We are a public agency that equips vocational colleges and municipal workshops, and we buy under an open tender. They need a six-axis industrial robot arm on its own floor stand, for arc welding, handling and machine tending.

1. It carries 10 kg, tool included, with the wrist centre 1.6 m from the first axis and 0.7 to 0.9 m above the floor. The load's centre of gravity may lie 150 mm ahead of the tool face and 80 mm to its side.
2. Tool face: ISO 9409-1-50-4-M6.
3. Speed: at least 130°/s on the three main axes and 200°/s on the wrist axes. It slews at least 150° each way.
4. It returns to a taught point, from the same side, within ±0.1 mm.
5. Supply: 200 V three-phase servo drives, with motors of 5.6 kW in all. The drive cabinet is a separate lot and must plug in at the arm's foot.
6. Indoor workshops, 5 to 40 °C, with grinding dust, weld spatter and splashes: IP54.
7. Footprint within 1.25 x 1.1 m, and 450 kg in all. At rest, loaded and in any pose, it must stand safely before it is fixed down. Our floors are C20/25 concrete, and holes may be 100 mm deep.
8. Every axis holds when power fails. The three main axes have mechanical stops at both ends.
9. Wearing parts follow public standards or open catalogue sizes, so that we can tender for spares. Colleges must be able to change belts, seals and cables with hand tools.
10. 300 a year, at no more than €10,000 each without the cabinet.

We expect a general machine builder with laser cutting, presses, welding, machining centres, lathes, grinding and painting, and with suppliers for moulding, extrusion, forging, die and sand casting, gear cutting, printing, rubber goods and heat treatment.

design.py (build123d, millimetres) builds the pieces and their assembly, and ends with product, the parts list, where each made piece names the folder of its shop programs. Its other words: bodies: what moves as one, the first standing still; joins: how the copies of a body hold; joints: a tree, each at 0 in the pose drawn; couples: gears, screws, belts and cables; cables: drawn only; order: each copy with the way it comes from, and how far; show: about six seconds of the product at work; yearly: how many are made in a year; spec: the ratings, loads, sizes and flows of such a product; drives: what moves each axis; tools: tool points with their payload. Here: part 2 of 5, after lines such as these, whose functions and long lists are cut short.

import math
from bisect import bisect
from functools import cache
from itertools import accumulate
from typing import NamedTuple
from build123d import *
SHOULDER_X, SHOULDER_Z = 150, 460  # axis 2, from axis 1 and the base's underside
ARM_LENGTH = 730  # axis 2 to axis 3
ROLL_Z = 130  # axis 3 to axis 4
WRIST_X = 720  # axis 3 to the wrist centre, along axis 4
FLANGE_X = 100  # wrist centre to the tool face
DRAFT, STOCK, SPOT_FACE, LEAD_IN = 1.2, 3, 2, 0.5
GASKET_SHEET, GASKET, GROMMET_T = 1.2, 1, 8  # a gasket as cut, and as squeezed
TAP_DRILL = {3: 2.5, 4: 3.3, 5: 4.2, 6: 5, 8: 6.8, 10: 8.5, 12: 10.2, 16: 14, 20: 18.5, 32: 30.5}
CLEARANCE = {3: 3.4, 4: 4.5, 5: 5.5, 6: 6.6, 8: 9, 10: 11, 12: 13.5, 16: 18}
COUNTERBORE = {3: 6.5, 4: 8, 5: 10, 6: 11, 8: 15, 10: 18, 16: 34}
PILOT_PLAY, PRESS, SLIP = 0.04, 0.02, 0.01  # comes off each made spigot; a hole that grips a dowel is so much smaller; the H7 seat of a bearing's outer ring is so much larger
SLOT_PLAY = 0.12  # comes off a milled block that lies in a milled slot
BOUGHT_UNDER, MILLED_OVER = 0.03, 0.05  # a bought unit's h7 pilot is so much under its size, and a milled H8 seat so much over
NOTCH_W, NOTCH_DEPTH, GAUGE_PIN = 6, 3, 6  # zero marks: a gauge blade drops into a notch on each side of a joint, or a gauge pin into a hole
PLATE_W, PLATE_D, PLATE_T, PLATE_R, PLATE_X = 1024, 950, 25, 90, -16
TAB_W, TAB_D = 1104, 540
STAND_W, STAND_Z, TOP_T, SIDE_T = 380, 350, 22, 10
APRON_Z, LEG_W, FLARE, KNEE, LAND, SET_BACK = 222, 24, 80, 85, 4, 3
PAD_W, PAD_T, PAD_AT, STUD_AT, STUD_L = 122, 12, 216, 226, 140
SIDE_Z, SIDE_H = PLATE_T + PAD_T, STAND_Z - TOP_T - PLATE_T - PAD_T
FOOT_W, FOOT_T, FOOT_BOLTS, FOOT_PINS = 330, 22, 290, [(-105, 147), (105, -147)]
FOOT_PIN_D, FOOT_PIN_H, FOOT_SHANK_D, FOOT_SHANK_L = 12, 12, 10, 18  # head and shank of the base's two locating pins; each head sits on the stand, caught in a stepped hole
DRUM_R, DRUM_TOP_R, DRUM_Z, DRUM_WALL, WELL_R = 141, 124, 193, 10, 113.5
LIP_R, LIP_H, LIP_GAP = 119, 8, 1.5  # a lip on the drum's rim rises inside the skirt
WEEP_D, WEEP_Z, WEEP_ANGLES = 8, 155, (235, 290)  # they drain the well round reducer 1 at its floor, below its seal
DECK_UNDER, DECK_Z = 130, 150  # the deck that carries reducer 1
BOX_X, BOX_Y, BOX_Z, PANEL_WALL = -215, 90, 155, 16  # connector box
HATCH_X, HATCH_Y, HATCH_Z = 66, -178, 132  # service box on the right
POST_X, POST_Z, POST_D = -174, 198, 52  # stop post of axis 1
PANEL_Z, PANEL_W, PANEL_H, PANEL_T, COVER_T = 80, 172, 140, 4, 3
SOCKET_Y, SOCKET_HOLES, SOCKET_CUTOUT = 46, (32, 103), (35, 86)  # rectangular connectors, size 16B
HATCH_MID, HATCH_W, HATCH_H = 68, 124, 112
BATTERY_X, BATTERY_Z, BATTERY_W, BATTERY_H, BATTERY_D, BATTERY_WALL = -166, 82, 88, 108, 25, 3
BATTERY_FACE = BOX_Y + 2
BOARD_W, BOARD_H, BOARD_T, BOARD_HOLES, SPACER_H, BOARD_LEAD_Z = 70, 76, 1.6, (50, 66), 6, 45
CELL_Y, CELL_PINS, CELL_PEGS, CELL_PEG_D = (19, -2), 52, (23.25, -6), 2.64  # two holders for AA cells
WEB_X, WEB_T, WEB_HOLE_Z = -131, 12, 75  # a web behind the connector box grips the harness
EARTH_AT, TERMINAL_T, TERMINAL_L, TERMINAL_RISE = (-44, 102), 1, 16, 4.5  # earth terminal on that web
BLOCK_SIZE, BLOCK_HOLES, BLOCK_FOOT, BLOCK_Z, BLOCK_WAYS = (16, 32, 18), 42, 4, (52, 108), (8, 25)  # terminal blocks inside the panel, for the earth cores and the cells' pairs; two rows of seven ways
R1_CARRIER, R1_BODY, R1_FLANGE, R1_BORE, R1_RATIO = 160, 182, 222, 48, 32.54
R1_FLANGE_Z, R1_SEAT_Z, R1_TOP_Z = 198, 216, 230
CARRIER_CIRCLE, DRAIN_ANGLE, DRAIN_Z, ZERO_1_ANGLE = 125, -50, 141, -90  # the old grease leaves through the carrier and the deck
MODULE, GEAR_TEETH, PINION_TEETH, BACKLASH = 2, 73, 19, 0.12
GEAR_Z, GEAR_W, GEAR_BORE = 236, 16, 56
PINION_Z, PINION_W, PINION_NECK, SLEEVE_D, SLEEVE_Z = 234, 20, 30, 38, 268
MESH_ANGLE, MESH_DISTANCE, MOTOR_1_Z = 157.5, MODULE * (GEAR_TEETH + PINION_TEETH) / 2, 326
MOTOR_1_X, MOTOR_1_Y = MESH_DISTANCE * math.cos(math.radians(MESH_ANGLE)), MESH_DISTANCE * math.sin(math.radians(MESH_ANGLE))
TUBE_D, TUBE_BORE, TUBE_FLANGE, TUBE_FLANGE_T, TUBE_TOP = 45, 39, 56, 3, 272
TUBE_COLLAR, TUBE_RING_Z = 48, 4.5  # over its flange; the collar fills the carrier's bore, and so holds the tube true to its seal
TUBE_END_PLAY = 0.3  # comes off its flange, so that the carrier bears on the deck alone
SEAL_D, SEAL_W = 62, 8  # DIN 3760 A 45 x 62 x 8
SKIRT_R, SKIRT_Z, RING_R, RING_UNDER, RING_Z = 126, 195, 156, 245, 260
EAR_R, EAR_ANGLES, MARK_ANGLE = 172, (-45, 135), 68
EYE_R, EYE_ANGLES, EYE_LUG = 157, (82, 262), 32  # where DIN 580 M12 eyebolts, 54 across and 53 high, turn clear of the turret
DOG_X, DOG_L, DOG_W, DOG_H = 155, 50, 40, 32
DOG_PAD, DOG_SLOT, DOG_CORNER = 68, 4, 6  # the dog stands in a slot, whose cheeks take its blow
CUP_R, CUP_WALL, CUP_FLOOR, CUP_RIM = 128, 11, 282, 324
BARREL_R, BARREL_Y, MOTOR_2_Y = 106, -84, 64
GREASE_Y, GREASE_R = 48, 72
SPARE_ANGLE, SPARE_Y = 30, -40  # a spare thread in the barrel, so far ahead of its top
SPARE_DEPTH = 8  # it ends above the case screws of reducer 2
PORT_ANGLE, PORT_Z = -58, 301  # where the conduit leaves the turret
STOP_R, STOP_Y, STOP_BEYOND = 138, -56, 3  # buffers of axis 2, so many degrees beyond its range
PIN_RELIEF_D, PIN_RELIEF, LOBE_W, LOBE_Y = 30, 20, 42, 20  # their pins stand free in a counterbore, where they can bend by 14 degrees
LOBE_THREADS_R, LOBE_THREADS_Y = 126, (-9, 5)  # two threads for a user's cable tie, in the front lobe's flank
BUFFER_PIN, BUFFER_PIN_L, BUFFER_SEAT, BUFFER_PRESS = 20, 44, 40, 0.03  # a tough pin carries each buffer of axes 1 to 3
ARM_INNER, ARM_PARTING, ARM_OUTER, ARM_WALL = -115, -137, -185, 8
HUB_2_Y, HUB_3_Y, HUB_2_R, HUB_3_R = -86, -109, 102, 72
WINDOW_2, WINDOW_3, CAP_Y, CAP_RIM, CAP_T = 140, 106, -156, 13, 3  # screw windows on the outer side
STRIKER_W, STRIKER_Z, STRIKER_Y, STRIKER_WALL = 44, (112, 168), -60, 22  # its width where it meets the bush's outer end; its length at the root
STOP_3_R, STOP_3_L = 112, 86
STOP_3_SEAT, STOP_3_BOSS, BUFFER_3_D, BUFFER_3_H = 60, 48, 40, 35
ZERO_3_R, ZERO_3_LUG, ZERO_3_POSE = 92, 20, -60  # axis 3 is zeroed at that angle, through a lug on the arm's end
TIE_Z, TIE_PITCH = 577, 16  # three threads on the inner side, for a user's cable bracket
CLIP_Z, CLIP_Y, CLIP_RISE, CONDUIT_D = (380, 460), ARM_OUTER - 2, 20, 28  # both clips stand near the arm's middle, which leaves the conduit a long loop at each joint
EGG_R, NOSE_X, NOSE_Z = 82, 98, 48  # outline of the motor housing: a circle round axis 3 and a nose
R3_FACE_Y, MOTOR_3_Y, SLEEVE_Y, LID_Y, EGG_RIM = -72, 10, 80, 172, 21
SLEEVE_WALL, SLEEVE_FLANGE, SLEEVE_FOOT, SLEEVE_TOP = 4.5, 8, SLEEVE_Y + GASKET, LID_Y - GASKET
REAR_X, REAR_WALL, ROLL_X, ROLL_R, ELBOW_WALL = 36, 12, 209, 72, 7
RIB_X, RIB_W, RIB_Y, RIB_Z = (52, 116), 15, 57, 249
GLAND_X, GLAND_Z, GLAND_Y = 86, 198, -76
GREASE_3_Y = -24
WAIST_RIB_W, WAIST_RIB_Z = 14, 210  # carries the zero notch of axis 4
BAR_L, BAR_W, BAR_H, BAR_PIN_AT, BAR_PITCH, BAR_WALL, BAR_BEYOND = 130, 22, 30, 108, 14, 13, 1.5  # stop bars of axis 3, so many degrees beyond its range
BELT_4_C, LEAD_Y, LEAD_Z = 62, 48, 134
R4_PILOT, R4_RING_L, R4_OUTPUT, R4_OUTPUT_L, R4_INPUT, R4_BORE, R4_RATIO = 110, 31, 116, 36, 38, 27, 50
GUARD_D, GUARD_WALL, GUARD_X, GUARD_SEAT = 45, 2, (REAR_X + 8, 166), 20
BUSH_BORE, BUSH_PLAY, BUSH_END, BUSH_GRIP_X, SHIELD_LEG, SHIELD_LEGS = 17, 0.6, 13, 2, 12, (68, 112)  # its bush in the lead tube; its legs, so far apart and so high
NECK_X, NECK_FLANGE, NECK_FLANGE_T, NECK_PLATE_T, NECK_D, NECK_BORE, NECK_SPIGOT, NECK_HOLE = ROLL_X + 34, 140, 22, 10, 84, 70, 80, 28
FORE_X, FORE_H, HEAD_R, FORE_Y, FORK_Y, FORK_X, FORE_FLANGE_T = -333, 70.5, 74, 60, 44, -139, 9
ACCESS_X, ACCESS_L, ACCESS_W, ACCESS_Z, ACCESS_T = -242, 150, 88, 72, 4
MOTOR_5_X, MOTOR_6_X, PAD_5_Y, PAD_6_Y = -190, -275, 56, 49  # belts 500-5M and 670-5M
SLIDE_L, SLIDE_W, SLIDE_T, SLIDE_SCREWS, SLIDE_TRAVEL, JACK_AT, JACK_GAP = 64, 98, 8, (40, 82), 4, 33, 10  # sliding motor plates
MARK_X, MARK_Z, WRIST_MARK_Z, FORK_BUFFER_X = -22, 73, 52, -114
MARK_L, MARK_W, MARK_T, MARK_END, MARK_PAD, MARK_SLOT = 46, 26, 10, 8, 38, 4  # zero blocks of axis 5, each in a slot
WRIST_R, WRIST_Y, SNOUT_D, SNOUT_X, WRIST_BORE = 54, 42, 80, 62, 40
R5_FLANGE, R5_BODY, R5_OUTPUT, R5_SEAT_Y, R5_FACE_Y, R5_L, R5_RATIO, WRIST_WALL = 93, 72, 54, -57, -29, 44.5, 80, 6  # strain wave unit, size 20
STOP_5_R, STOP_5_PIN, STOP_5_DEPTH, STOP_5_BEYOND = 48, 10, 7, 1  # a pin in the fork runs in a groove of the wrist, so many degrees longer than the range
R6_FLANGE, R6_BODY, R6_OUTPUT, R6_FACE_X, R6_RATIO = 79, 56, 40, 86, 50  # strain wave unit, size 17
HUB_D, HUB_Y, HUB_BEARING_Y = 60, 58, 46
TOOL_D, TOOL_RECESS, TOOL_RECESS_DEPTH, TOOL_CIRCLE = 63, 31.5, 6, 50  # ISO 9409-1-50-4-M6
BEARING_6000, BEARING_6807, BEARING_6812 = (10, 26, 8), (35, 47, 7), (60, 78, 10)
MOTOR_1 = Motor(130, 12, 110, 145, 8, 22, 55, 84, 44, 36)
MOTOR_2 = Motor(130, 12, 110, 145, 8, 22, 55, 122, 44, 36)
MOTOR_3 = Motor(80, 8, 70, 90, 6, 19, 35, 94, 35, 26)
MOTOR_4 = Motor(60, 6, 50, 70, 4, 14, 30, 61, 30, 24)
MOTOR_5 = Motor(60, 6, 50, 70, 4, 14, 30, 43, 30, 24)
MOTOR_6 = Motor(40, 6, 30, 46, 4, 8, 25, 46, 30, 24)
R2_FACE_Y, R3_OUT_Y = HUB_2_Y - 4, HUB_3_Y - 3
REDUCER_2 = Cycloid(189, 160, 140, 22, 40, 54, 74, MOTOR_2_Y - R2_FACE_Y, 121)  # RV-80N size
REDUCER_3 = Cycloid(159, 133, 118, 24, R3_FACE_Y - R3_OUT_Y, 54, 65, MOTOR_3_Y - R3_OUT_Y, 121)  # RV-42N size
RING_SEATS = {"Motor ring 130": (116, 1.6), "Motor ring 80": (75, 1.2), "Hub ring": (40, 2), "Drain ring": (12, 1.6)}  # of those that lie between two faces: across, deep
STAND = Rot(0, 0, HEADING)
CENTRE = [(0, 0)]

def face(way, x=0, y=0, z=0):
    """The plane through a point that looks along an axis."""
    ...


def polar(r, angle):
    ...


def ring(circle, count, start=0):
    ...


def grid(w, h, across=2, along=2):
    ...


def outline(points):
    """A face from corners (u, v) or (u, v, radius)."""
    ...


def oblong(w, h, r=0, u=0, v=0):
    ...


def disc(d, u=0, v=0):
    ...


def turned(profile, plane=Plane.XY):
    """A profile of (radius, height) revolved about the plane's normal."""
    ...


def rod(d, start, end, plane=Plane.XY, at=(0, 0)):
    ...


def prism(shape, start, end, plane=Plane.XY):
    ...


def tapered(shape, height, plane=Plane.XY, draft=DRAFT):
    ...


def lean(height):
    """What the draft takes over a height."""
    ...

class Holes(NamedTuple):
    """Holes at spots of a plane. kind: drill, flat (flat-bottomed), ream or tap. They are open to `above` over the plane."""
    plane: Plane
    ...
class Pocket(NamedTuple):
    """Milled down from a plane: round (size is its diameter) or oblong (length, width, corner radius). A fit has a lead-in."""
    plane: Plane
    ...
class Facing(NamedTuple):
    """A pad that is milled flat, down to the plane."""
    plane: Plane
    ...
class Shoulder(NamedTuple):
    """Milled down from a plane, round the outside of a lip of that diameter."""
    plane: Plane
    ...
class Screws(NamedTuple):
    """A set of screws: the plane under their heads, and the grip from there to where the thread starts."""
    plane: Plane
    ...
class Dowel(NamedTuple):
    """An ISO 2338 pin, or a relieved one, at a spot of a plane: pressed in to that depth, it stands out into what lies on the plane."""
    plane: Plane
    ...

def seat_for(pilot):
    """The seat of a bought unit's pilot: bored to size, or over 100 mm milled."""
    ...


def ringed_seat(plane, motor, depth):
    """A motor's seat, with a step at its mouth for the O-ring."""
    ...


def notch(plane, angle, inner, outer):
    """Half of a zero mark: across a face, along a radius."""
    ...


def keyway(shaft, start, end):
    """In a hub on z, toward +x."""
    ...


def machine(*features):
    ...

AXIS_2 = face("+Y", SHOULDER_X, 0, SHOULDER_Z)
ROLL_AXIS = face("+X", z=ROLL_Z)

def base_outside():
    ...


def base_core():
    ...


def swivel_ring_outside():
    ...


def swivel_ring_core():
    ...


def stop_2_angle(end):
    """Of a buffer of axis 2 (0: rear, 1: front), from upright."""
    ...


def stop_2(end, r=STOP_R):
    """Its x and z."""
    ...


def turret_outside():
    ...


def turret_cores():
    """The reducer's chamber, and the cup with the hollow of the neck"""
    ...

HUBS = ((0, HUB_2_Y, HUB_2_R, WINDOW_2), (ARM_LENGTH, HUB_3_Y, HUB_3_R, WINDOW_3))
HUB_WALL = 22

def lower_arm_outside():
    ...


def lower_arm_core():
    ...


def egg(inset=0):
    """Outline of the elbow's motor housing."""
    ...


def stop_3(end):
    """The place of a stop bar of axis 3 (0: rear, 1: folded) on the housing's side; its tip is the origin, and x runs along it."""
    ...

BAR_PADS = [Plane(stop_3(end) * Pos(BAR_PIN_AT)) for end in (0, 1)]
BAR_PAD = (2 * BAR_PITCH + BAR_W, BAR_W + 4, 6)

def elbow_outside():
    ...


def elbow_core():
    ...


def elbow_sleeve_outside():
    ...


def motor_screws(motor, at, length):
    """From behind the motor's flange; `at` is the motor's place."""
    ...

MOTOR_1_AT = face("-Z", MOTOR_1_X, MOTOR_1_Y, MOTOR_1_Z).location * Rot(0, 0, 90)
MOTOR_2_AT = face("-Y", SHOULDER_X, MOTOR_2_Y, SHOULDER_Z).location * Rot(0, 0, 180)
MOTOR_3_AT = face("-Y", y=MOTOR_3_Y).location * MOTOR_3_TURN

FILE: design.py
MOTOR_4_AT = Plane((REAR_X, 0, ROLL_Z + BELT_4_C), x_dir=(0, 0, -1), z_dir=(-1, 0, 0)).location
MOTOR_5_AT = face("-Y", MOTOR_5_X, -PAD_5_Y).location
MOTOR_6_AT = face("+Y", MOTOR_6_X, PAD_6_Y).location
HALF_TURN = Rot(0, 0, 180)  # brings the sockets of motors 4 and 6 to the open side
NECK_AT = face("+X", NECK_X - WRIST_X).location * Rot(0, 0, -90)
NECK_L, NECK_PILOT, SPIGOT_L = WRIST_X + FORE_X - NECK_X, 2, 3
SPIGOT_SEAT = SPIGOT_L + 0.5  # so deep in the forearm, so that the neck bears on its plate alone
EGG_SLANT = 2 * math.degrees(math.atan2(NOSE_Z, NOSE_X)) - 90


def on_nose(inset, angle):
    u, v = polar(EGG_R - NOSE_Z - inset, angle)
    return NOSE_X + u, NOSE_Z + v


def mirrored(spots):
    """Spots in x and z, as a face that looks along +y has them."""
    return [(u, -v) for u, v in spots]


LID_INSET, SLEEVE_INSET = 10.5, 14
LID_SPOTS = [*(polar(EGG_R - LID_INSET, angle) for angle in (90, 180, 270)), polar((EGG_R - LID_INSET) / math.cos(math.radians(20)), EGG_SLANT + 20), on_nose(LID_INSET, -25), (72, EGG_R - LID_INSET)]
SLEEVE_SPOTS = [*(polar(EGG_R - SLEEVE_INSET, angle) for angle in (135, 225, 305)), on_nose(SLEEVE_INSET, 50)]
COVER_SPOTS = [*((x, side * (FORE_H - 9.5)) for x in (-306, -211, -117, -50) for side in (-1, 1)), *(polar(HEAD_R - 9.5, angle) for angle in (-45, 45))]
MARK_SPOTS = grid(0, 14, 1)
MARK_AT = Pos(MARK_X, (FORK_Y + FORE_Y) / 2, MARK_Z) * Rot(0, 0, 90)
WRIST_MARK_AT = Pos(SNOUT_X - MARK_L + MARK_END, 0, WRIST_MARK_Z)
STUD_SPOTS = grid(2 * STUD_AT, 2 * STUD_AT)
WASHER_16, WASHER_12, WASHER_10, WASHER_8, WASHER_6, WASHER_5 = (17, 30, 3), (13, 24, 2.5), (10.5, 20, 2), (8.4, 16, 1.6), (6.4, 12, 1.6), (5.3, 10, 1)  # ISO 7089
EARTH = Plane((WEB_X + SPOT_FACE, *EARTH_AT), x_dir=(0, 0, 1), z_dir=(-1, 0, 0))

BASE_BOLTS = Screws(face("+Z", z=FOOT_T - SPOT_FACE + WASHER_16[2]), grid(FOOT_BOLTS, FOOT_BOLTS), 16, 40, FOOT_T - SPOT_FACE + WASHER_16[2])
PANEL_SCREWS = Screws(face("-X", BOX_X - GASKET - PANEL_T, 0, PANEL_Z), grid(PANEL_W - 15, PANEL_H - 20, 2, 3), 5, 12, PANEL_T + GASKET)
SOCKET_SCREWS = Screws(PANEL_SCREWS.plane.offset(4), [(u + side * SOCKET_Y, v) for side in (-1, 1) for u, v in grid(*SOCKET_HOLES)], 4, 8, 4)
BLOCKS = [face("+X", BOX_X - GASKET, 0, z) for z in BLOCK_Z]
BLOCK_SCREWS = Screws(face("+X", BOX_X - GASKET + BLOCK_FOOT), [(u, z + v) for z in BLOCK_Z for u, v in grid(0, BLOCK_HOLES, 1)], 4, 8, BLOCK_FOOT)
HATCH_SCREWS = Screws(face("-Y", 0, HATCH_Y - GASKET - COVER_T, HATCH_MID), grid(HATCH_W - 16, HATCH_H - 16), 5, 12, COVER_T + GASKET)
EARTH_SCREW = Screws(EARTH.offset(TERMINAL_T + WASHER_6[2]), CENTRE, 6, 12, TERMINAL_T + WASHER_6[2])
BATTERY_PLANE, BATTERY_GRIP = face("+Y", BATTERY_X, BATTERY_FACE, BATTERY_Z), BATTERY_D + 2 * GASKET + COVER_T
BATTERY_SCREWS = Screws(BATTERY_PLANE.offset(BATTERY_GRIP), grid(BATTERY_W - 14, BATTERY_H - 14), 4, 40, BATTERY_GRIP, "ISO7380")
SPACER_STUDS = Screws(BATTERY_PLANE, grid(*BOARD_HOLES), 3, 6, 0)
BOARD_SCREWS = Screws(BATTERY_PLANE.offset(SPACER_H + BOARD_T), SPACER_STUDS.spots, 3, 6, BOARD_T)
CARRIER_SCREWS = Screws(face("-Z", z=DECK_UNDER + 2), ring(CARRIER_CIRCLE, 9, 20 - DRAIN_ANGLE), 10, 35, DECK_Z - DECK_UNDER - 2)
CASE_1_SCREWS = Screws(face("-Z", z=R1_FLANGE_Z), ring(208, 8), 8, 75, RING_Z - R1_FLANGE_Z)
EAR_SCREW = Screws(Plane(Rot(0, 0, EAR_ANGLES[1]) * face("+X", EAR_R, 0, (RING_UNDER + RING_Z) / 2).location), CENTRE, 6, 10, 0)  # for a user's cable clamp
GEAR_SCREWS = Screws(face("+Z", z=GEAR_Z + GEAR_W), ring(68, 6), 5, 22, GEAR_W)
DOG_SCREWS = Screws(face("+Z", DOG_X, 0, RING_Z), grid(26, 0, 2, 1), 12, 30, RING_Z - RING_UNDER - DOG_SLOT)
RING_PINS = ring(212, 2, 112.5)
RING_DOWEL = Dowel(face("+Z", z=RING_Z), RING_PINS[0], 8, 24, 12)  # locates the turret on the swivel ring
RING_DIAMOND_PIN = RING_DOWEL._replace(spot=RING_PINS[1], relieved=True)  # only clocks it
MOTOR_1_SCREWS, MOTOR_2_SCREWS, MOTOR_3_SCREWS = motor_screws(MOTOR_1, MOTOR_1_AT, 25), motor_screws(MOTOR_2, MOTOR_2_AT, 25), motor_screws(MOTOR_3, MOTOR_3_AT, 20)
MOTOR_4_SCREWS, MOTOR_5_SCREWS, MOTOR_6_SCREWS = motor_screws(MOTOR_4, MOTOR_4_AT, 14), motor_screws(MOTOR_5, MOTOR_5_AT, 14), motor_screws(MOTOR_6, MOTOR_6_AT, 14)
PINION_L, PINION_FLOOR = MOTOR_1_Z - 8 - PINION_Z, MOTOR_1_Z - MOTOR_1.shaft_l - PINION_Z
PINION_SCREW = Screws(face("-Z", MOTOR_1_X, MOTOR_1_Y, PINION_Z + 7), CENTRE, 6, 45, PINION_FLOOR - 7)
INPUT_2_SCREW = Screws(face("-Y", SHOULDER_X, MOTOR_2_Y - MOTOR_2.shaft_l - 55, SHOULDER_Z), CENTRE, 6, 70, 55)
INPUT_3_SCREW = Screws(face("-Y", y=MOTOR_3_Y - MOTOR_3.shaft_l - 50), CENTRE, 6, 65, 50)
CASE_2_SCREWS = Screws(face("-Y", SHOULDER_X, R2_FACE_Y + REDUCER_2.flange_at, SHOULDER_Z), ring(175, 16, 11.25), 8, 35, REDUCER_2.seat_at - REDUCER_2.flange_at)
OUTPUT_2_CIRCLE, OUTPUT_3_CIRCLE, OUTPUT_4_CIRCLE = 108, 82, 103
OUTPUT_2_SCREWS = Screws(face("-Y", y=R2_FACE_Y - 16 - WASHER_10[2]), ring(OUTPUT_2_CIRCLE, 9), 10, 35, 16 + WASHER_10[2])
OUTPUT_3_SCREWS = Screws(face("-Y", 0, R3_OUT_Y - 17 - WASHER_8[2], ARM_LENGTH), ring(OUTPUT_3_CIRCLE, 9), 8, 30, 17 + WASHER_8[2])
CAP_2_SCREWS, CAP_3_SCREWS = (Screws(face("-Y", 0, CAP_Y - CAP_T, z), ring(window + CAP_RIM, 4, 45), 4, 10, CAP_T, "ISO7380") for z, y, r, window in HUBS)
CLIP_SCREWS = Screws(face("-Y", y=CLIP_Y - 4), [(side * 25, z) for z in CLIP_Z for side in (-1, 1)], 5, 12, 4)
CASE_3_SCREWS = Screws(face("-Y", y=R3_OUT_Y + REDUCER_3.flange_at), ring(147, 16, 11.25), 6, 30, REDUCER_3.seat_at - REDUCER_3.flange_at)
SLEEVE_SCREWS = Screws(face("+Y", y=SLEEVE_FOOT + SLEEVE_FLANGE - SPOT_FACE), mirrored(SLEEVE_SPOTS), 5, 16, SLEEVE_FLANGE - SPOT_FACE + GASKET)
LID_SCREWS = Screws(face("+Y", y=LID_Y + COVER_T), mirrored(LID_SPOTS), 4, 10, COVER_T + GASKET, "ISO7380")
HOOD_SCREWS = Screws(face("-X", REAR_X - 22), [(side * y, -z) for y, z in ((54, 110), (58, 210)) for side in (-1, 1)], 4, 30, 22)
GUARD_SCREWS = Screws(face("-X", REAR_X - 22, 0, SHIELD_LEGS[1]), grid(SHIELD_LEGS[0], 0, 2, 1), 4, 30, 22)
CASE_4_SCREWS = Screws(ROLL_AXIS.offset(ROLL_X + 25), ring(129, 8, 22.5), 5, 35, 25)
BAR_SCREWS = Screws(face("+Z", BAR_PIN_AT, 0, BAR_H + WASHER_8[2]), grid(2 * BAR_PITCH, 0, 2, 1), 8, 45, BAR_H + WASHER_8[2])  # in a stop bar's frame
NECK_GRIP, PLATE_GRIP = NECK_FLANGE_T - 1 - NECK_PILOT + WASHER_6[2], NECK_PLATE_T - SPOT_FACE + WASHER_6[2]
NECK_SCREWS = Screws(Plane(NECK_AT).offset(NECK_PILOT + NECK_GRIP), ring(OUTPUT_4_CIRCLE, 8, 22.5), 6, 30, NECK_GRIP)
FOREARM_SCREWS = Screws(face("-X", FORE_X - PLATE_GRIP), grid(104, 120), 6, 25, PLATE_GRIP)
SLIDE_4_SCREWS, SLIDE_5_SCREWS, SLIDE_6_SCREWS = (Screws(Plane(at).offset(SLIDE_T + WASHER_5[2]), grid(*SLIDE_SCREWS), 5, 16, SLIDE_T + WASHER_5[2]) for at in (MOTOR_4_AT, MOTOR_5_AT, MOTOR_6_AT))
JACK = Screws(face("+X", SLIDE_L / 2 + JACK_GAP - 3, JACK_AT, SLIDE_T / 2), CENTRE, 3, 16, JACK_GAP - 3, "ISO4017")  # tensions a belt; in the sliding plate's frame
COVER_SCREWS = Screws(face("+Y", y=FORE_Y + GASKET + 7), COVER_SPOTS, 4, 16, 7 + GASKET)
ACCESS_SCREWS = Screws(face("+Z", ACCESS_X, 0, ACCESS_Z + GASKET + ACCESS_T), grid(ACCESS_L - 14, ACCESS_W - 12, 3, 2), 4, 10, ACCESS_T + GASKET, "ISO7380")
MARK_SCREWS = Screws(face("+Z", z=MARK_T - 4.5), MARK_SPOTS, 4, 12, MARK_T - 4.5)  # in the zero block's frame
CASE_5_SCREWS = Screws(face("-Y", y=R5_SEAT_Y - 10), ring(82, 8, 22.5), 5, 20, 10)
OUTPUT_5_SCREWS = Screws(face("+Y", y=R5_FACE_Y + WRIST_WALL + WASHER_5[2]), ring(28, 8), 5, 16, WRIST_WALL + WASHER_5[2])
HUB_SCREWS = Screws(face("+Y", y=HUB_Y - 4.5), ring(49, 4, 45), 4, 20, HUB_Y - 4.5 - WRIST_Y)
CASE_6_SCREWS = Screws(face("+X", SNOUT_X + 8), ring(70, 6), 4, 16, 8)
TOOL_SCREWS = Screws(face("+X", FLANGE_X - TOOL_RECESS_DEPTH - 4), ring(20, 6), 4, 10, FLANGE_X - TOOL_RECESS_DEPTH - 4 - R6_FACE_X)
UNDERSIDE = Rot(180, 0, 0)  # the forearm's second cover and access plate

# A dowel clocks each link on its reducer, and shares the torque of a crash with the screws
CARRIER_DOWEL = Dowel(face("+Z", z=DECK_Z), polar(CARRIER_CIRCLE / 2, DRAIN_ANGLE + 160), 12, 24, 12, relieved=True)
OUTPUT_2_DOWEL = Dowel(face("+Y", y=R2_FACE_Y), polar(OUTPUT_2_CIRCLE / 2, 180), 12, 30, R2_FACE_Y - HUB_2_Y + HUB_WALL, relieved=True)
OUTPUT_3_DOWEL = Dowel(face("+Y", 0, R3_OUT_Y, ARM_LENGTH), polar(OUTPUT_3_CIRCLE / 2, 180), 10, 30, R3_OUT_Y - HUB_3_Y + HUB_WALL, relieved=True)
NECK_DOWEL = Dowel(face("-X", NECK_X - WRIST_X + NECK_PILOT), polar(OUTPUT_4_CIRCLE / 2, 90), 6, 16, 9, relieved=True)
FOREARM_DOWEL = Dowel(face("-X", FORE_X), (0, 60), 6, 16, 9, relieved=True)
OUTPUT_5_DOWEL = Dowel(face("-Y", y=R5_FACE_Y), (-23.5, 0), 5, 12, 6, relieved=True)
CENTRE_5_DOWEL = Dowel(face("-Y", y=R5_FACE_Y), (0, 0), 10, 18, 8)  # centres the wrist in the H7 bore of reducer 5's output; its hole is reamed in line with the hub's bore
FLANGE_DOWEL = Dowel(face("-X", R6_FACE_X), polar(16, 90), 4, 10, 5, relieved=True)
BAR_DOWEL = Dowel(Plane.XY, (BAR_PIN_AT, 0), 10, 30, BAR_WALL)  # in a stop bar's frame
JACK_DOWEL = Dowel(Plane.XY, (SLIDE_L / 2 + JACK_GAP + 4, JACK_AT), 8, 20, REAR_WALL)  # a jack screw bears on it; in the sliding plate's frame
STOP_5_DOWEL = Dowel(face("-Y", y=FORK_Y), (-STOP_5_R, 0), STOP_5_PIN, 24, FORE_Y - FORK_Y)


def moved(feature, by):
    """A feature in another frame."""
    return feature._replace(plane=Plane(by * feature.plane.location))


def radial(r, angle, z):
    """The plane that faces away from axis 1 at that place."""
    return Plane(Rot(0, 0, angle) * face("+X", r, 0, z).location)


def buffer_seats(plane, spots):
    return Holes(plane, spots, BUFFER_PIN, BUFFER_SEAT, "ream")


def gasket(shape):
    with BuildPart() as part:
        extrude(shape, GASKET_SHEET, dir=(0, 0, 1))
    return part.part


# ================================================================ floor plate and stand
def floor_plate_outline():
    with BuildSketch() as sketch:
        with Locations((PLATE_X, 0)):
            RectangleRounded(PLATE_W, PLATE_D, PLATE_R)
            Rectangle(TAB_W, TAB_D)
    return sketch.sketch.face()


PLATE_HOLES = Holes(face("+Z", z=PLATE_T), [tuple((STAND * Pos(*spot)).position)[:2] for spot in STUD_SPOTS], 12, PLATE_T, "tap", True)


def make_floor_plate():
    with BuildPart() as part:
        extrude(floor_plate_outline(), PLATE_T, dir=(0, 0, 1))
        machine(PLATE_HOLES)
    return part.part


TOP_HOLES = [Holes(face("+Z", z=TOP_T), BASE_BOLTS.spots, BASE_BOLTS.m, TOP_T, "tap", True), Holes(face("+Z", z=TOP_T), FOOT_PINS, FOOT_SHANK_D - PRESS, TOP_T, "ream", True)]


def stand_top_outline():
    with BuildSketch() as sketch:
        RectangleRounded(STAND_W, STAND_W, 4)
    return sketch.sketch.face()


def make_stand_top():
    """Faced flat within 0.05 for the base once the stand is welded."""
    with BuildPart() as part:
        extrude(stand_top_outline(), TOP_T, dir=(0, 0, 1))
        machine(*TOP_HOLES)
    return part.part


SIDE_HALF = STAND_W / 2 - SET_BACK


def flare(foot):
    """The slanted outer edge of a leg, from its foot up."""
    return [(foot + FLARE, 0), (foot + FLARE, KNEE, 20), (foot + LAND, SIDE_H)]


def make_stand_side():
    """Four of them stand like a pinwheel; each runs out past a corner as one web of a leg."""
    butt, leg, apron = SIDE_T - SIDE_HALF, SIDE_HALF - LEG_W, APRON_Z - SIDE_Z
    with BuildPart() as part:
        extrude(outline([(butt, SIDE_H), (butt, 0), (-leg, 0), (-leg, apron, 10), (leg, apron, 10), (leg, 0), *flare(SIDE_HALF)]), SIDE_T)
    return part.part


def make_stand_gusset():
    with BuildPart() as part:
        extrude(outline([(0, SIDE_H), (0, 0), *flare(0)]), SIDE_T)
    return part.part


def make_foot_pad():
    with BuildPart() as part:
        with BuildSketch():
            RectangleRounded(PAD_W, PAD_W, 3)
            with Locations((STUD_AT - PAD_AT, STUD_AT - PAD_AT)):
                Circle(7.5, mode=Mode.SUBTRACT)
        extrude(amount=PAD_T)
    return part.part


# ================================================================ base
DRAIN_WELL, DRAIN_1 = face("+Z", *polar(CARRIER_CIRCLE / 2, DRAIN_ANGLE), DECK_Z), radial(DRUM_TOP_R + 5, DRAIN_ANGLE, DRAIN_Z)
WEEP_HOLES = [Holes(radial(DRUM_TOP_R + 5, angle, WEEP_Z), CENTRE, WEEP_D, DRUM_TOP_R - WELL_R + 13, above=2) for angle in WEEP_ANGLES]

BASE_CUTS = {
    "underside": Facing(face("-Z", -28, -10), 400, 364),
    "bolt holes": Holes(face("-Z"), BASE_BOLTS.spots, CLEARANCE[16], FOOT_T, through=True),
    "pin holes": Holes(face("-Z"), mirrored(FOOT_PINS), FOOT_PIN_D, FOOT_PIN_H + 0.5, "ream"),
    "pin vents": Holes(face("-Z"), mirrored(FOOT_PINS), CLEARANCE[8], FOOT_T, through=True),
    "carrier screw seats": CARRIER_SCREWS.sunk(SPOT_FACE),
    "carrier screw holes": CARRIER_SCREWS.clear(depth=DECK_Z + STOCK - DECK_UNDER - 2),
    "rim": Pocket(face("+Z", z=DRUM_Z + LIP_H + STOCK + 1), 2 * DRUM_TOP_R + 6, STOCK + 1),
    "lip": Shoulder(face("+Z", z=DRUM_Z + LIP_H), 2 * LIP_R, 12, LIP_H),
    "carrier seat": Pocket(face("+Z", z=DECK_Z + STOCK), seat_for(R1_CARRIER), STOCK, True),
    "carrier pin hole": CARRIER_DOWEL.tight(),
    "drain ring seat": Pocket(DRAIN_WELL, *RING_SEATS["Drain ring"]),
    "drain well": Holes(DRAIN_WELL, CENTRE, TAP_DRILL[8], DECK_Z - DRAIN_Z + 4),
    "drain passage": Holes(DRAIN_1, CENTRE, TAP_DRILL[8], DRUM_TOP_R + 4 - CARRIER_CIRCLE / 2, above=2),
    "drain thread": Holes(DRAIN_1, CENTRE, 8, 14, "tap", above=2),
    "zero notch": notch(face("+Z", z=DRUM_Z), ZERO_1_ANGLE, LIP_R + 1, DRUM_TOP_R + 6),
    "tube flange seat": Pocket(face("+Z", z=DECK_Z), TUBE_FLANGE, TUBE_FLANGE_T, True),
    "cable hole": Pocket(face("+Z", z=DECK_Z - TUBE_FLANGE_T), TUBE_D - 2, DECK_Z - TUBE_FLANGE_T - DECK_UNDER + 1),
    "washer seats": Holes(face("+Z", z=FOOT_T), BASE_BOLTS.spots, COUNTERBORE[16], SPOT_FACE, "flat"),
    "buffer pin hole": buffer_seats(face("+Z", POST_X, 0, POST_Z), CENTRE),
    "panel face": Facing(face("-X", BOX_X, 0, PANEL_Z), PANEL_W + 16, PANEL_H + 30, 6),
    "panel window": Pocket(face("-X", BOX_X, 0, PANEL_Z), (PANEL_W - 32, PANEL_H - 26, 11), PANEL_WALL + 3),
    "panel threads": PANEL_SCREWS.tapped(),
    "grommet hole": Holes(face("-X", WEB_X, 0, WEB_HOLE_Z), CENTRE, R1_BORE, WEB_T + 1, "flat", True),
    "earth seat": Holes(EARTH.offset(SPOT_FACE), CENTRE, 2 * TERMINAL_L + 2, SPOT_FACE, "flat"),
    "earth thread": EARTH_SCREW.tapped(WEB_T - SPOT_FACE),
    "hatch face": Facing(face("-Y", 0, HATCH_Y, HATCH_MID), HATCH_W + 16, HATCH_H + 30, 6),
    "hatch window": Pocket(face("-Y", 0, HATCH_Y, HATCH_MID), (HATCH_W - 36, HATCH_H - 32, 11), PANEL_WALL + 1),
    "hatch threads": HATCH_SCREWS.tapped(),
    "battery face": Pocket(face("+Y", BATTERY_X - 8, BATTERY_FACE + 6, BATTERY_Z + 9), (BATTERY_W + 26, BATTERY_H + 22, 11), 6),
    "battery threads": BATTERY_SCREWS.tapped(),
    "spacer threads": SPACER_STUDS.tapped(),
    "lead hole": Holes(BATTERY_PLANE, [(0, -BOARD_LEAD_Z)], 10, 16, through=True),
}


def make_base():
    with BuildPart() as part:
        add(base_outside())
        add(base_core(), mode=Mode.SUBTRACT)
        machine(*BASE_CUTS.values(), *WEEP_HOLES)
    return part.part


PANEL_THREADS = Holes(Plane.XY.offset(PANEL_T), [*SOCKET_SCREWS.spots, *((y, PANEL_Z - z) for y, z in BLOCK_SCREWS.spots)], 4, PANEL_T, "tap", True)


def holed(shape, screws):
    """An outline with the clearance holes of a set of screws."""
    return shape.make_holes([disc(CLEARANCE[screws.m], *spot).outer_wire() for spot in screws.spots])


def connector_panel_outline():
    return holed(oblong(PANEL_W, PANEL_H, 4), PANEL_SCREWS).make_holes([oblong(*SOCKET_CUTOUT, 2, side * SOCKET_Y).outer_wire() for side in (-1, 1)])


def make_connector_panel():
    with BuildPart() as part:
        extrude(connector_panel_outline(), PANEL_T)
        machine(PANEL_THREADS)
    return part.part


def make_panel_gasket():
    return gasket(holed(oblong(PANEL_W, PANEL_H, 4), PANEL_SCREWS).make_holes([oblong(*BASE_CUTS["panel window"].size).outer_wire()]))


def make_hatch():
    with BuildPart() as part:
        extrude(holed(oblong(HATCH_W, HATCH_H, 4), HATCH_SCREWS), COVER_T)
    return part.part


def make_hatch_gasket():
    return gasket(holed(oblong(HATCH_W, HATCH_H, 4), HATCH_SCREWS).make_holes([oblong(*BASE_CUTS["hatch window"].size).outer_wire()]))


def battery_frame(high):
    with BuildPart() as part:
        extrude(holed(oblong(BATTERY_W, BATTERY_H, 5), BATTERY_SCREWS), high)
        with BuildSketch():
            Rectangle(BATTERY_W - 2 * BATTERY_WALL, BATTERY_H - 2 * BATTERY_WALL)
            with GridLocations(BATTERY_W - 8, BATTERY_H - 8, 2, 2):
                RectangleRounded(18, 18, 5, mode=Mode.SUBTRACT)
        extrude(amount=high, mode=Mode.SUBTRACT)
    return part.part


def make_battery_box():
    return battery_frame(BATTERY_D)


def make_battery_gasket():
    return battery_frame(GASKET_SHEET)


def make_battery_lid():
    with BuildPart() as part:
        extrude(holed(oblong(BATTERY_W, BATTERY_H, 5), BATTERY_SCREWS), COVER_T)
    return part.part


def make_battery_board():
    """Keeps the six encoders' turn counts while the controller is off"""
    with BuildPart() as part:
        with BuildSketch():
            Rectangle(BOARD_W, BOARD_H)
            with Locations(*SPACER_STUDS.spots):
                Circle(1.6, mode=Mode.SUBTRACT)
            with Locations(*((side * CELL_PEGS[0], y + side * CELL_PEGS[1]) for y in CELL_Y for side in (-1, 1))):
                Circle(CELL_PEG_D / 2, mode=Mode.SUBTRACT)
        extrude(amount=BOARD_T)
    return part.part


TUBE_L = TUBE_TOP - DECK_Z + TUBE_FLANGE_T
COLLAR_1_R, COLLAR_1_Z, TUBE_FLANGE_R = (R1_BORE - PILOT_PLAY) / 2, TUBE_FLANGE_T + TUBE_COLLAR, (TUBE_FLANGE - 0.4) / 2
TUBE_PROFILE = [(TUBE_D / 2 - 1, TUBE_L), (TUBE_D / 2, TUBE_L - 3), (TUBE_D / 2, COLLAR_1_Z + 2), (COLLAR_1_R, COLLAR_1_Z),
                (COLLAR_1_R, TUBE_FLANGE_T - TUBE_END_PLAY), (TUBE_FLANGE_R, TUBE_FLANGE_T - TUBE_END_PLAY), (TUBE_FLANGE_R, 0)]


def make_cable_tube():
    """Keeps the harness off reducer 1 and the grease in"""
    with BuildPart() as part:
        add(turned([*TUBE_PROFILE, (TUBE_BORE / 2, 0), (TUBE_BORE / 2, TUBE_L)]))
        add(ring_groove("Tube ring", TUBE_FLANGE_T + TUBE_RING_Z), mode=Mode.SUBTRACT)
    return part.part


# ================================================================ axis 1
def flank(teeth, module, backlash):
    """Points of an involute flank from the root to the tip, as (radius, angle from the tooth's middle)."""
    pitch, pressure = module * teeth / 2, math.radians(20)
    base, root, tip = pitch * math.cos(pressure), pitch - 1.25 * module, pitch + module
    involute = lambda r: math.sqrt(max((r / base) ** 2 - 1, 0)) - math.acos(min(base / r, 1))
    half = (math.pi * module / 2 - backlash) / (2 * pitch) + involute(pitch)
    start = max(base, root)
    radii = [root] * (root < base) + [start + (tip - start) * k / 4 for k in range(5)]
    return [(r, math.degrees(half - involute(r))) for r in radii]


def gear_outline(teeth):
    side, step, edges = flank(teeth, MODULE, BACKLASH), 360 / teeth, []
    for k in range(teeth):
        rising, falling = ([Vector(*polar(r, k * step + way * a)) for r, a in side] for way in (-1, 1))
        edges += [Edge.make_spline(rising), Edge.make_line(rising[-1], falling[-1]), Edge.make_spline(falling[::-1])]
        edges.append(Edge.make_line(falling[0], polar(side[0][0], (k + 1) * step - side[0][1])))
    return Face(Wire(edges))


GEAR_HOLES = GEAR_SCREWS.flat().clear()


def make_centre_gear():
    with BuildPart() as part:
        extrude(gear_outline(GEAR_TEETH), GEAR_W, dir=(0, 0, 1))
        machine(Pocket(Plane.XY.offset(GEAR_W), GEAR_BORE, GEAR_W), GEAR_HOLES)
    return part.part


KEY_AT, KEY_L = 11, {22: 36, 19: 20}  # on the shafts of motors 1 to 3
KEYWAY_Z, RELIEF_W, RELIEF_D = MOTOR_1_Z - KEY_AT - KEY_L[MOTOR_1.shaft] - 1 - PINION_Z, 5, 29  # the slotting tool runs out into a relief groove
PINION_SLEEVE = [(PINION_NECK / 2, PINION_W, 1), (PINION_NECK / 2, SLEEVE_Z - PINION_Z - 4), (SLEEVE_D / 2, SLEEVE_Z - PINION_Z), (SLEEVE_D / 2, PINION_L)]
PINION_HOLES = [Holes(face("-Z"), CENTRE, COUNTERBORE[6], 7, "flat"), Holes(face("-Z"), CENTRE, CLEARANCE[6], PINION_FLOOR, through=True)]


def make_pinion():
    """Keyed to motor 1"""
    with BuildPart() as part:
        extrude(gear_outline(PINION_TEETH), PINION_W, dir=(0, 0, 1))
        add(turned([(0, PINION_W - 1), (PINION_NECK / 2 + 1.2, PINION_W - 1), (PINION_NECK / 2 + 1.2, PINION_W), *PINION_SLEEVE, (0, PINION_L)]))
        machine(Pocket(Plane.XY.offset(PINION_L), MOTOR_1.shaft, PINION_L - PINION_FLOOR, True), *PINION_HOLES)
        add(rod(RELIEF_D, KEYWAY_Z - RELIEF_W, KEYWAY_Z), mode=Mode.SUBTRACT)
        add(keyway(MOTOR_1.shaft, KEYWAY_Z, PINION_L), mode=Mode.SUBTRACT)
    return part.part


GREASE_1_Z = (RING_UNDER + RING_Z) / 2
GREASE_1_IN = radial(RING_R + 4, MARK_ANGLE, GREASE_1_Z)
EAR_THREADS = [Holes(radial(EAR_R, angle, GREASE_1_Z), CENTRE, 6, 12, "tap") for angle in EAR_ANGLES]
RING_CUTS = {
    "top": Facing(face("+Z", z=RING_Z), 2 * EAR_R + 20, 2 * EAR_R + 20),
    "pinion pocket": Pocket(face("+Z", MOTOR_1_X, MOTOR_1_Y, RING_Z), 50, RING_Z - PINION_Z + 2),
    "pin holes": Holes(face("+Z", z=RING_Z), RING_PINS, RING_DOWEL.d - PRESS, RING_DOWEL.depth, "ream"),
    "eye threads": Holes(face("+Z", z=RING_Z), [polar(EYE_R, angle) for angle in EYE_ANGLES], 12, RING_Z - RING_UNDER, "tap", True),
    "dog holes": DOG_SCREWS.clear(depth=RING_Z - RING_UNDER),
    "skirt edge": Facing(face("-Z", z=SKIRT_Z), 2 * SKIRT_R + 4, 2 * SKIRT_R + 4),
    "flange seat": Pocket(face("-Z", z=SKIRT_Z), R1_FLANGE + 3, R1_SEAT_Z - SKIRT_Z),
    "lip recess": Pocket(face("-Z", z=SKIRT_Z), 2 * (LIP_R + LIP_GAP), LIP_H),
    "pilot": Pocket(face("-Z", z=R1_SEAT_Z), seat_for(R1_BODY), R1_TOP_Z - R1_SEAT_Z + 2, True),
    "case screw holes": CASE_1_SCREWS.clear(),
    "dog slot": Pocket(face("-Z", DOG_X + 5, 0, RING_UNDER), (DOG_L + 11, DOG_W, DOG_CORNER), DOG_SLOT),
    "zero notch": notch(face("-Z", z=SKIRT_Z), -ZERO_1_ANGLE, LIP_R - 3, SKIRT_R + 4),
    "grease inlet": Holes(GREASE_1_IN, CENTRE, 8, 14, "tap"),
    "inlet passage": Holes(GREASE_1_IN, CENTRE, TAP_DRILL[8], RING_R + 9 - R1_BODY / 2),
}


def make_swivel_ring():
    with BuildPart() as part:
        add(swivel_ring_outside())
        add(swivel_ring_core(), mode=Mode.SUBTRACT)
        machine(*RING_CUTS.values(), *EAR_THREADS)
    return part.part


DOG_OUTLINE = (DOG_L, DOG_W - SLOT_PLAY, DOG_CORNER)
DOG_THREADS = DOG_SCREWS.flat(Plane.XY.offset(DOG_H + DOG_SCREWS.grip)).tapped()


def make_stop_dog():
    """Meets the base's buffer just beyond each end of axis 1."""
    with BuildPart() as part:
        with BuildSketch():
            RectangleRounded(*DOG_OUTLINE)
        extrude(amount=DOG_H)
        machine(DOG_THREADS)
    return part.part


def pin_profile(seat, length):
    """From the free end; z = 0 is the mouth of the hole that it is pressed into."""
    r = (BUFFER_PIN + BUFFER_PRESS) / 2
    return [(r - 1, length), (r, length - 1), (r, 1 - seat), (r - 1, -seat)]


def stop_pin(seat, length):
    with BuildPart() as part:
        add(turned([(0, length), *pin_profile(seat, length), (0, -seat)]))
    return part.part


def make_buffer_pin():
    """Carries the buffer of axis 1. Tempered tough: in a run-in it bends, and is renewed"""
    return stop_pin(BUFFER_SEAT, BUFFER_PIN_L)


def make_shoulder_pin():
    """Tempered tough; it bends at 1070 N m and is renewed. Of the 290 J of a run-in at full speed the bush takes about 100, and the pin the rest in 10 degrees.
    Its root lies 24 from the striker's tip, so the blow is 24 kN with even contact and 44 kN at most, on the very tip; there the striker yields at 58 kN"""
    return stop_pin(BUFFER_SEAT, PIN_RELIEF + BUFFER_PIN_L)


PORT = radial(CUP_R - 3, PORT_ANGLE, PORT_Z)
GREASE_2 = face("+Y", SHOULDER_X, GREASE_Y, SHOULDER_Z + GREASE_R)
LOBE_FLANK = Plane(Pos(SHOULDER_X, 0, SHOULDER_Z) * Rot(0, stop_2_angle(1), 0) * face("-X", -LOBE_W / 2, 0, LOBE_THREADS_R).location)
SEAM_2 = face("-Y", SHOULDER_X, BARREL_Y, SHOULDER_Z)
SEAT_2 = SEAM_2.offset(BARREL_Y - R2_FACE_Y - REDUCER_2.seat_at)
MOTOR_1_SEAT, MOTOR_2_SEAT = ringed_seat(face("+Z", MOTOR_1_X, MOTOR_1_Y, MOTOR_1_Z), MOTOR_1, 7), ringed_seat(AXIS_2.offset(MOTOR_2_Y), MOTOR_2, 8)
TURRET_CUTS = {
    "underside": Facing(face("-Z", z=RING_Z), 2 * CUP_R + 4, 2 * CUP_R + 4, 6),
    "seal seat": Pocket(face("-Z", z=RING_Z), SEAL_D, SEAL_W, True),
    "tube hole": Pocket(face("-Z", z=RING_Z + SEAL_W), R1_BORE, CUP_FLOOR - RING_Z - SEAL_W + 1),
    "pinion hole": Pocket(face("-Z", MOTOR_1_X, MOTOR_1_Y, RING_Z), SLEEVE_D + 8, MOTOR_1_Z - RING_Z - 6),
    "case threads": CASE_1_SCREWS.tapped(),
    "pin holes": Holes(face("-Z", z=RING_Z), mirrored(RING_PINS), RING_DOWEL.d, 14, "ream"),
    "motor 1 face": Facing(face("+Z", MOTOR_1_X - 4, MOTOR_1_Y, MOTOR_1_Z), 142, 146, 5),
    "motor 1 ring seat": MOTOR_1_SEAT[0],
    "motor 1 pilot": MOTOR_1_SEAT[1],
    "motor 1 threads": MOTOR_1_SCREWS.tapped(),
    "seam": Pocket(SEAM_2.offset(STOCK + 1), 2 * BARREL_R + 4, STOCK + 1),
    "flange seat": Pocket(SEAM_2, REDUCER_2.flange + 3, R2_FACE_Y + REDUCER_2.seat_at - BARREL_Y),
    "reducer pilot": Pocket(SEAT_2, seat_for(REDUCER_2.body), REDUCER_2.body_to - REDUCER_2.seat_at + 2, True),
    "reducer threads": CASE_2_SCREWS.tapped(),
    "zero notch": notch(SEAM_2, 0, REDUCER_2.flange / 2 - 3, BARREL_R + 4),
    "spare thread": Holes(Plane(Pos(SHOULDER_X, SPARE_Y, SHOULDER_Z) * Rot(0, SPARE_ANGLE, 0) * Pos(0, 0, BARREL_R - 1)), CENTRE, 8, SPARE_DEPTH, "tap", above=1),
    "lobe threads": Holes(LOBE_FLANK, [(y, 0) for y in LOBE_THREADS_Y], 5, 8, "tap", above=1),
    "buffer pin reliefs": Holes(face("-Y", y=STOP_Y), [stop_2(0), stop_2(1)], PIN_RELIEF_D, PIN_RELIEF, "flat"),
    "buffer pin holes": buffer_seats(face("-Y", y=STOP_Y + PIN_RELIEF), [stop_2(0), stop_2(1)]),
    "motor 2 face": Facing(AXIS_2.offset(MOTOR_2_Y), MOTOR_2.frame + 4, MOTOR_2.frame + 4),
    "motor 2 ring seat": MOTOR_2_SEAT[0],
    "motor 2 pilot": MOTOR_2_SEAT[1],
    "motor 2 threads": MOTOR_2_SCREWS.tapped(),
    "grease inlet": Holes(GREASE_2, CENTRE, 8, 12, "tap"),
    "grease passage": Holes(GREASE_2, CENTRE, TAP_DRILL[8], GREASE_Y + 8),
    "port seat": Pocket(PORT.offset(12), 42, 12),
    "port bore": Pocket(PORT, TAP_DRILL[32], 54),
    "port thread": Holes(PORT, CENTRE, 32, 14, "tap"),
    "cup drain": Holes(PORT, [(-34, CUP_FLOOR + 4.5 - PORT_Z)], 8, 22, "flat", True),
}


def make_turret():
    with BuildPart() as part:
        add(turret_outside())
        for core in turret_cores():
            add(core, mode=Mode.SUBTRACT)
        machine(*TURRET_CUTS.values())
    return part.part


# ================================================================ lower arm
STOP_3 = face("+Y", 0, HUB_3_Y, ARM_LENGTH - STOP_3_R)
DRAINS = [face("-Y", 0, y - HUB_WALL, z) for z, y, r, window in HUBS]
ARM_CUTS = {
    "hub 2 face": Facing(face("+Y", y=HUB_2_Y), 2 * HUB_2_R + 4, 2 * HUB_2_R + 4),
    "hub 2 pilot": Pocket(face("+Y", y=HUB_2_Y), seat_for(REDUCER_2.output), HUB_2_Y - R2_FACE_Y, True),
    "hub 3 face": Facing(face("+Y", 0, HUB_3_Y, ARM_LENGTH - 17), 2 * HUB_3_R + 4, STOP_3_R + ZERO_3_R + 42),
    "hub 3 pilot": Pocket(face("+Y", 0, HUB_3_Y, ARM_LENGTH), seat_for(REDUCER_3.output), HUB_3_Y - R3_OUT_Y, True),
    "ring seat 2": Pocket(face("+Y", y=R2_FACE_Y), *RING_SEATS["Hub ring"]),
    "ring seat 3": Pocket(face("+Y", 0, R3_OUT_Y, ARM_LENGTH), *RING_SEATS["Hub ring"]),
    "striker top": Facing(face("+Y", 0, STRIKER_Y, sum(STRIKER_Z) / 2), STRIKER_W + 6, STRIKER_Z[1] - STRIKER_Z[0] + 4),
    "striker threads": Holes(face("+Y", 0, STRIKER_Y, sum(STRIKER_Z) / 2), [(-9, 13), (9, -13)], 6, 10, "tap"),
    "stop pin hole": Holes(STOP_3, CENTRE, BUFFER_PIN, STOP_3_SEAT, "ream"),
    "pin hole 2": OUTPUT_2_DOWEL.tight(True),
    "pin hole 3": OUTPUT_3_DOWEL.tight(True),
    "zero notch": notch(face("+Y", y=HUB_2_Y), 0, HUB_2_R - 14, HUB_2_R + 4),
    "zero hole": Holes(face("+Y", 0, HUB_3_Y, ARM_LENGTH + ZERO_3_R), CENTRE, GAUGE_PIN, HUB_3_Y - ARM_PARTING, "ream", True),
    "tie threads": Holes(face("+Y", 0, ARM_INNER, TIE_Z), grid(2 * TIE_PITCH, 0, 3, 1), 5, 8, "tap", above=1),
    "cap 2 seat": Pocket(face("-Y", y=CLIP_Y), WINDOW_2 + 2 * CAP_RIM + 2, CAP_Y - CLIP_Y),
    "cap 3 seat": Pocket(face("-Y", 0, CLIP_Y, ARM_LENGTH), WINDOW_3 + 2 * CAP_RIM + 2, CAP_Y - CLIP_Y),
    "cap 2 threads": CAP_2_SCREWS.tapped(),
    "cap 3 threads": CAP_3_SCREWS.tapped(),
    "screw seats 2": OUTPUT_2_SCREWS.seat(WASHER_10),
    "screw holes 2": OUTPUT_2_SCREWS.clear(),
    "screw seats 3": OUTPUT_3_SCREWS.seat(WASHER_8),
    "screw holes 3": OUTPUT_3_SCREWS.clear(),
    "drain 2": Holes(DRAINS[0], CENTRE, 8, R2_FACE_Y - HUB_2_Y + HUB_WALL, "tap", True),
    "drain 3": Holes(DRAINS[1], CENTRE, 8, R3_OUT_Y - HUB_3_Y + HUB_WALL, "tap", True),
    "lower clip pad": Facing(face("-Y", 0, CLIP_Y, CLIP_Z[0]), 72, 28),
    "upper clip pad": Facing(face("-Y", 0, CLIP_Y, CLIP_Z[1]), 72, 28),
    "clip threads": CLIP_SCREWS.tapped(),
}


def make_lower_arm():
    with BuildPart() as part:
        add(lower_arm_outside())
        add(lower_arm_core(), mode=Mode.SUBTRACT)
        machine(*ARM_CUTS.values())
    return part.part


def hub_cap(window, screws):
    with BuildPart() as part:
        extrude(holed(disc(window + 2 * CAP_RIM), screws), CAP_T)
    return part.part


def make_shoulder_cap():
    return hub_cap(WINDOW_2, CAP_2_SCREWS)


def make_elbow_cap():
    return hub_cap(WINDOW_3, CAP_3_SCREWS)


def make_stop_pin():
    """Carries the buffer of axis 3 at its root."""
    return stop_pin(STOP_3_SEAT, STOP_3_L)


# ================================================================ elbow
REAR = face("-X", REAR_X, 0, ROLL_Z)
GLAND_3 = face("-Y", GLAND_X, GLAND_Y, GLAND_Z)
GREASE_3 = face("-X", -EGG_R, GREASE_3_Y)
LEAD_SOCKETS = [face("-X", REAR_X, side * LEAD_Y, LEAD_Z) for side in (-1, 1)]  # for the wrist's encoders, and for its motors and brakes
MOTOR_3_SEAT = ringed_seat(face("+Y", y=MOTOR_3_Y), MOTOR_3, 5)
BAR_SEATS = [{"pad": Facing(pad, BAR_PAD[0] + 4, BAR_PAD[1] + 4), "threads": moved(BAR_SCREWS, stop_3(end)).tapped(BAR_WALL), "pin hole": moved(BAR_DOWEL, stop_3(end)).tight(True)} for end, pad in enumerate(BAR_PADS)]

ELBOW_CUTS = {
    "reducer 3 face": Facing(face("-Y", 25, R3_FACE_Y), 2 * EGG_R + 56, 2 * EGG_R + 4),
    "reducer 3 pilot": Pocket(face("-Y", y=R3_FACE_Y), seat_for(REDUCER_3.body), REDUCER_3.body_to - REDUCER_3.seat_at + 2, True),
    "reducer 3 threads": CASE_3_SCREWS.tapped(),
    "zero hole": Holes(face("-Y", y=R3_FACE_Y), [polar(ZERO_3_R, 90 + ZERO_3_POSE)], GAUGE_PIN, 6, "ream"),
    **{f"{which} stop {name}": cut for which, seats in zip(("rear", "front"), BAR_SEATS) for name, cut in seats.items()},
    "gland face": Facing(GLAND_3, 48, 48),
    "gland bore": Pocket(GLAND_3, TAP_DRILL[32], 22),
    "gland thread": Holes(GLAND_3, CENTRE, 32, 18, "tap"),
    "sleeve face": Facing(face("+Y", 25, SLEEVE_Y), 2 * EGG_R + 56, 2 * EGG_R + 4),
    "sleeve threads": SLEEVE_SCREWS.tapped(),
    "motor 3 face": Pocket(face("+Y", y=MOTOR_3_Y + STOCK), 114, STOCK),
    "motor 3 ring seat": MOTOR_3_SEAT[0],
    "motor 3 pilot": MOTOR_3_SEAT[1],
    "motor 3 threads": MOTOR_3_SCREWS.tapped(),
    "reducer 4 face": Facing(ROLL_AXIS.offset(ROLL_X), 2 * ROLL_R + 4, 2 * ROLL_R + 4, 4),
    "reducer 4 pilot": Pocket(ROLL_AXIS.offset(ROLL_X), seat_for(R4_PILOT), 14, True),
    "reducer 4 threads": CASE_4_SCREWS.tapped(),
    "rear face": Pocket(face("-X", REAR_X - 5, 0, 166), (164, 164, 11), 5),
    "bearing seat": Pocket(REAR, BEARING_6807[1] + SLIP, GUARD_X[0] - REAR_X, True),
    "guard seat": Pocket(REAR.offset(REAR_X - GUARD_X[0]), GUARD_D + 2 * MILLED_OVER, GUARD_SEAT + 1),
    "motor 4 window": Pocket(Plane(MOTOR_4_AT), (MOTOR_4.frame + SLIDE_TRAVEL + 2, MOTOR_4.frame + 4, 6), REAR_WALL + 1),
    "plug notch": Pocket(Plane(MOTOR_4_AT * Pos(0, -MOTOR_4.frame / 2, 0)), (25, 44, 6), REAR_WALL + 1),
    "socket threads": Holes(face("-X", REAR_X, 0, LEAD_Z), grid(2 * LEAD_Y, 0, 2, 1), 20, REAR_WALL, "tap", True),
    "slide threads": SLIDE_4_SCREWS.tapped(REAR_WALL),
    "hood threads": HOOD_SCREWS.tapped(REAR_WALL),
    "guard threads": GUARD_SCREWS.tapped(REAR_WALL),
    "jack pin hole": moved(JACK_DOWEL, MOTOR_4_AT).tight(True),
    "rib tops": Facing(face("+Z", sum(RIB_X) / 2, 0, RIB_Z), RIB_X[1] - RIB_X[0] + RIB_W + 6, 2 * RIB_Y + 4),
    "rib threads": Holes(face("+Z", sum(RIB_X) / 2, 0, RIB_Z), grid(RIB_X[1] - RIB_X[0], 2 * RIB_Y - 28, 2, 3), 6, 11, "tap"),
    "zero notch": notch(face("+Z", z=WAIST_RIB_Z), 0, ROLL_X - 16, ROLL_X + 2),
    "grease inlet": Holes(GREASE_3, CENTRE, 8, EGG_R - REDUCER_3.body / 2 + STOCK + 1, "tap", True),
}


def make_elbow_housing():
    with BuildPart() as part:
        add(elbow_outside())
        add(elbow_core(), mode=Mode.SUBTRACT)
        machine(*ELBOW_CUTS.values())
    return part.part


BAR_OUTLINE = (BAR_L, BAR_W, 2)
BAR_HOLES = {"screw holes": BAR_SCREWS._replace(plane=BAR_SCREWS.plane.offset(-WASHER_8[2])).clear(depth=BAR_H), "pin hole": Holes(face("+Z", z=BAR_H), [BAR_DOWEL.spot], BAR_DOWEL.d, BAR_H, "ream", True)}


def make_stop_bar():
    """The buffer of axis 3 meets the tip of one at each end of the range; the blow runs along the bar into its dowel"""
    with BuildPart() as part:
        with BuildSketch():
            with Locations((BAR_L / 2, 0)):
                RectangleRounded(*BAR_OUTLINE)
        extrude(amount=BAR_H)
        machine(*BAR_HOLES.values())
    return part.part


@cache
def elbow_sleeve_core():
    floor, axis = SLEEVE_FOOT + SLEEVE_FLANGE, face("+Y")
    with BuildPart() as part:
        add(tapered(egg(lean(floor) + SLEEVE_WALL), SLEEVE_TOP + STOCK - floor, Plane.XZ.offset(floor)).mirror(Plane.XZ))
        for spot in LID_SCREWS.spots:
            add(turned([(0, LID_Y - 34), (7.5, LID_Y - 18), (7.5, LID_Y + 5), (0, LID_Y + 5)], Plane(axis.location * Pos(*spot))), mode=Mode.SUBTRACT)
        add(prism(egg(EGG_RIM), STOCK - SLEEVE_FOOT, -floor - 1, Plane.XZ))
    return part.part


SLEEVE_CUTS = {
    "foot": Facing(face("-Y", 25, SLEEVE_FOOT), 2 * EGG_R + 56, 2 * EGG_R + 4),
    "top": Facing(face("+Y", 25, SLEEVE_TOP), 2 * EGG_R + 56, 2 * EGG_R + 4),
    "screw seats": SLEEVE_SCREWS.sunk(SPOT_FACE),
    "screw holes": SLEEVE_SCREWS.clear(depth=SLEEVE_FLANGE - SPOT_FACE),
    "lid threads": LID_SCREWS.tapped(),
}


def make_elbow_sleeve():
    """Covers motor 3."""
    with BuildPart() as part:
        add(elbow_sleeve_outside())
        add(elbow_sleeve_core(), mode=Mode.SUBTRACT)
        machine(*SLEEVE_CUTS.values())
    return part.part


def make_elbow_lid():
    with BuildPart() as part:
        extrude(holed(egg(lean(LID_Y)), LID_SCREWS._replace(spots=LID_SPOTS)), COVER_T)
    return part.part


def make_sleeve_gasket():
    """Has the holes of both ends of the sleeve, and serves at either"""
    ring_face = egg(lean(LID_Y)).make_holes([egg(EGG_RIM).outer_wire()])
    return gasket(holed(holed(ring_face, LID_SCREWS._replace(spots=LID_SPOTS)), SLEEVE_SCREWS._replace(spots=SLEEVE_SPOTS)))


HOOD_BOSSES = [oblong(44, 44, 7, y + math.copysign(15, y), z + math.copysign(15, z - ROLL_Z)) for y, z in mirrored(HOOD_SCREWS.spots)]
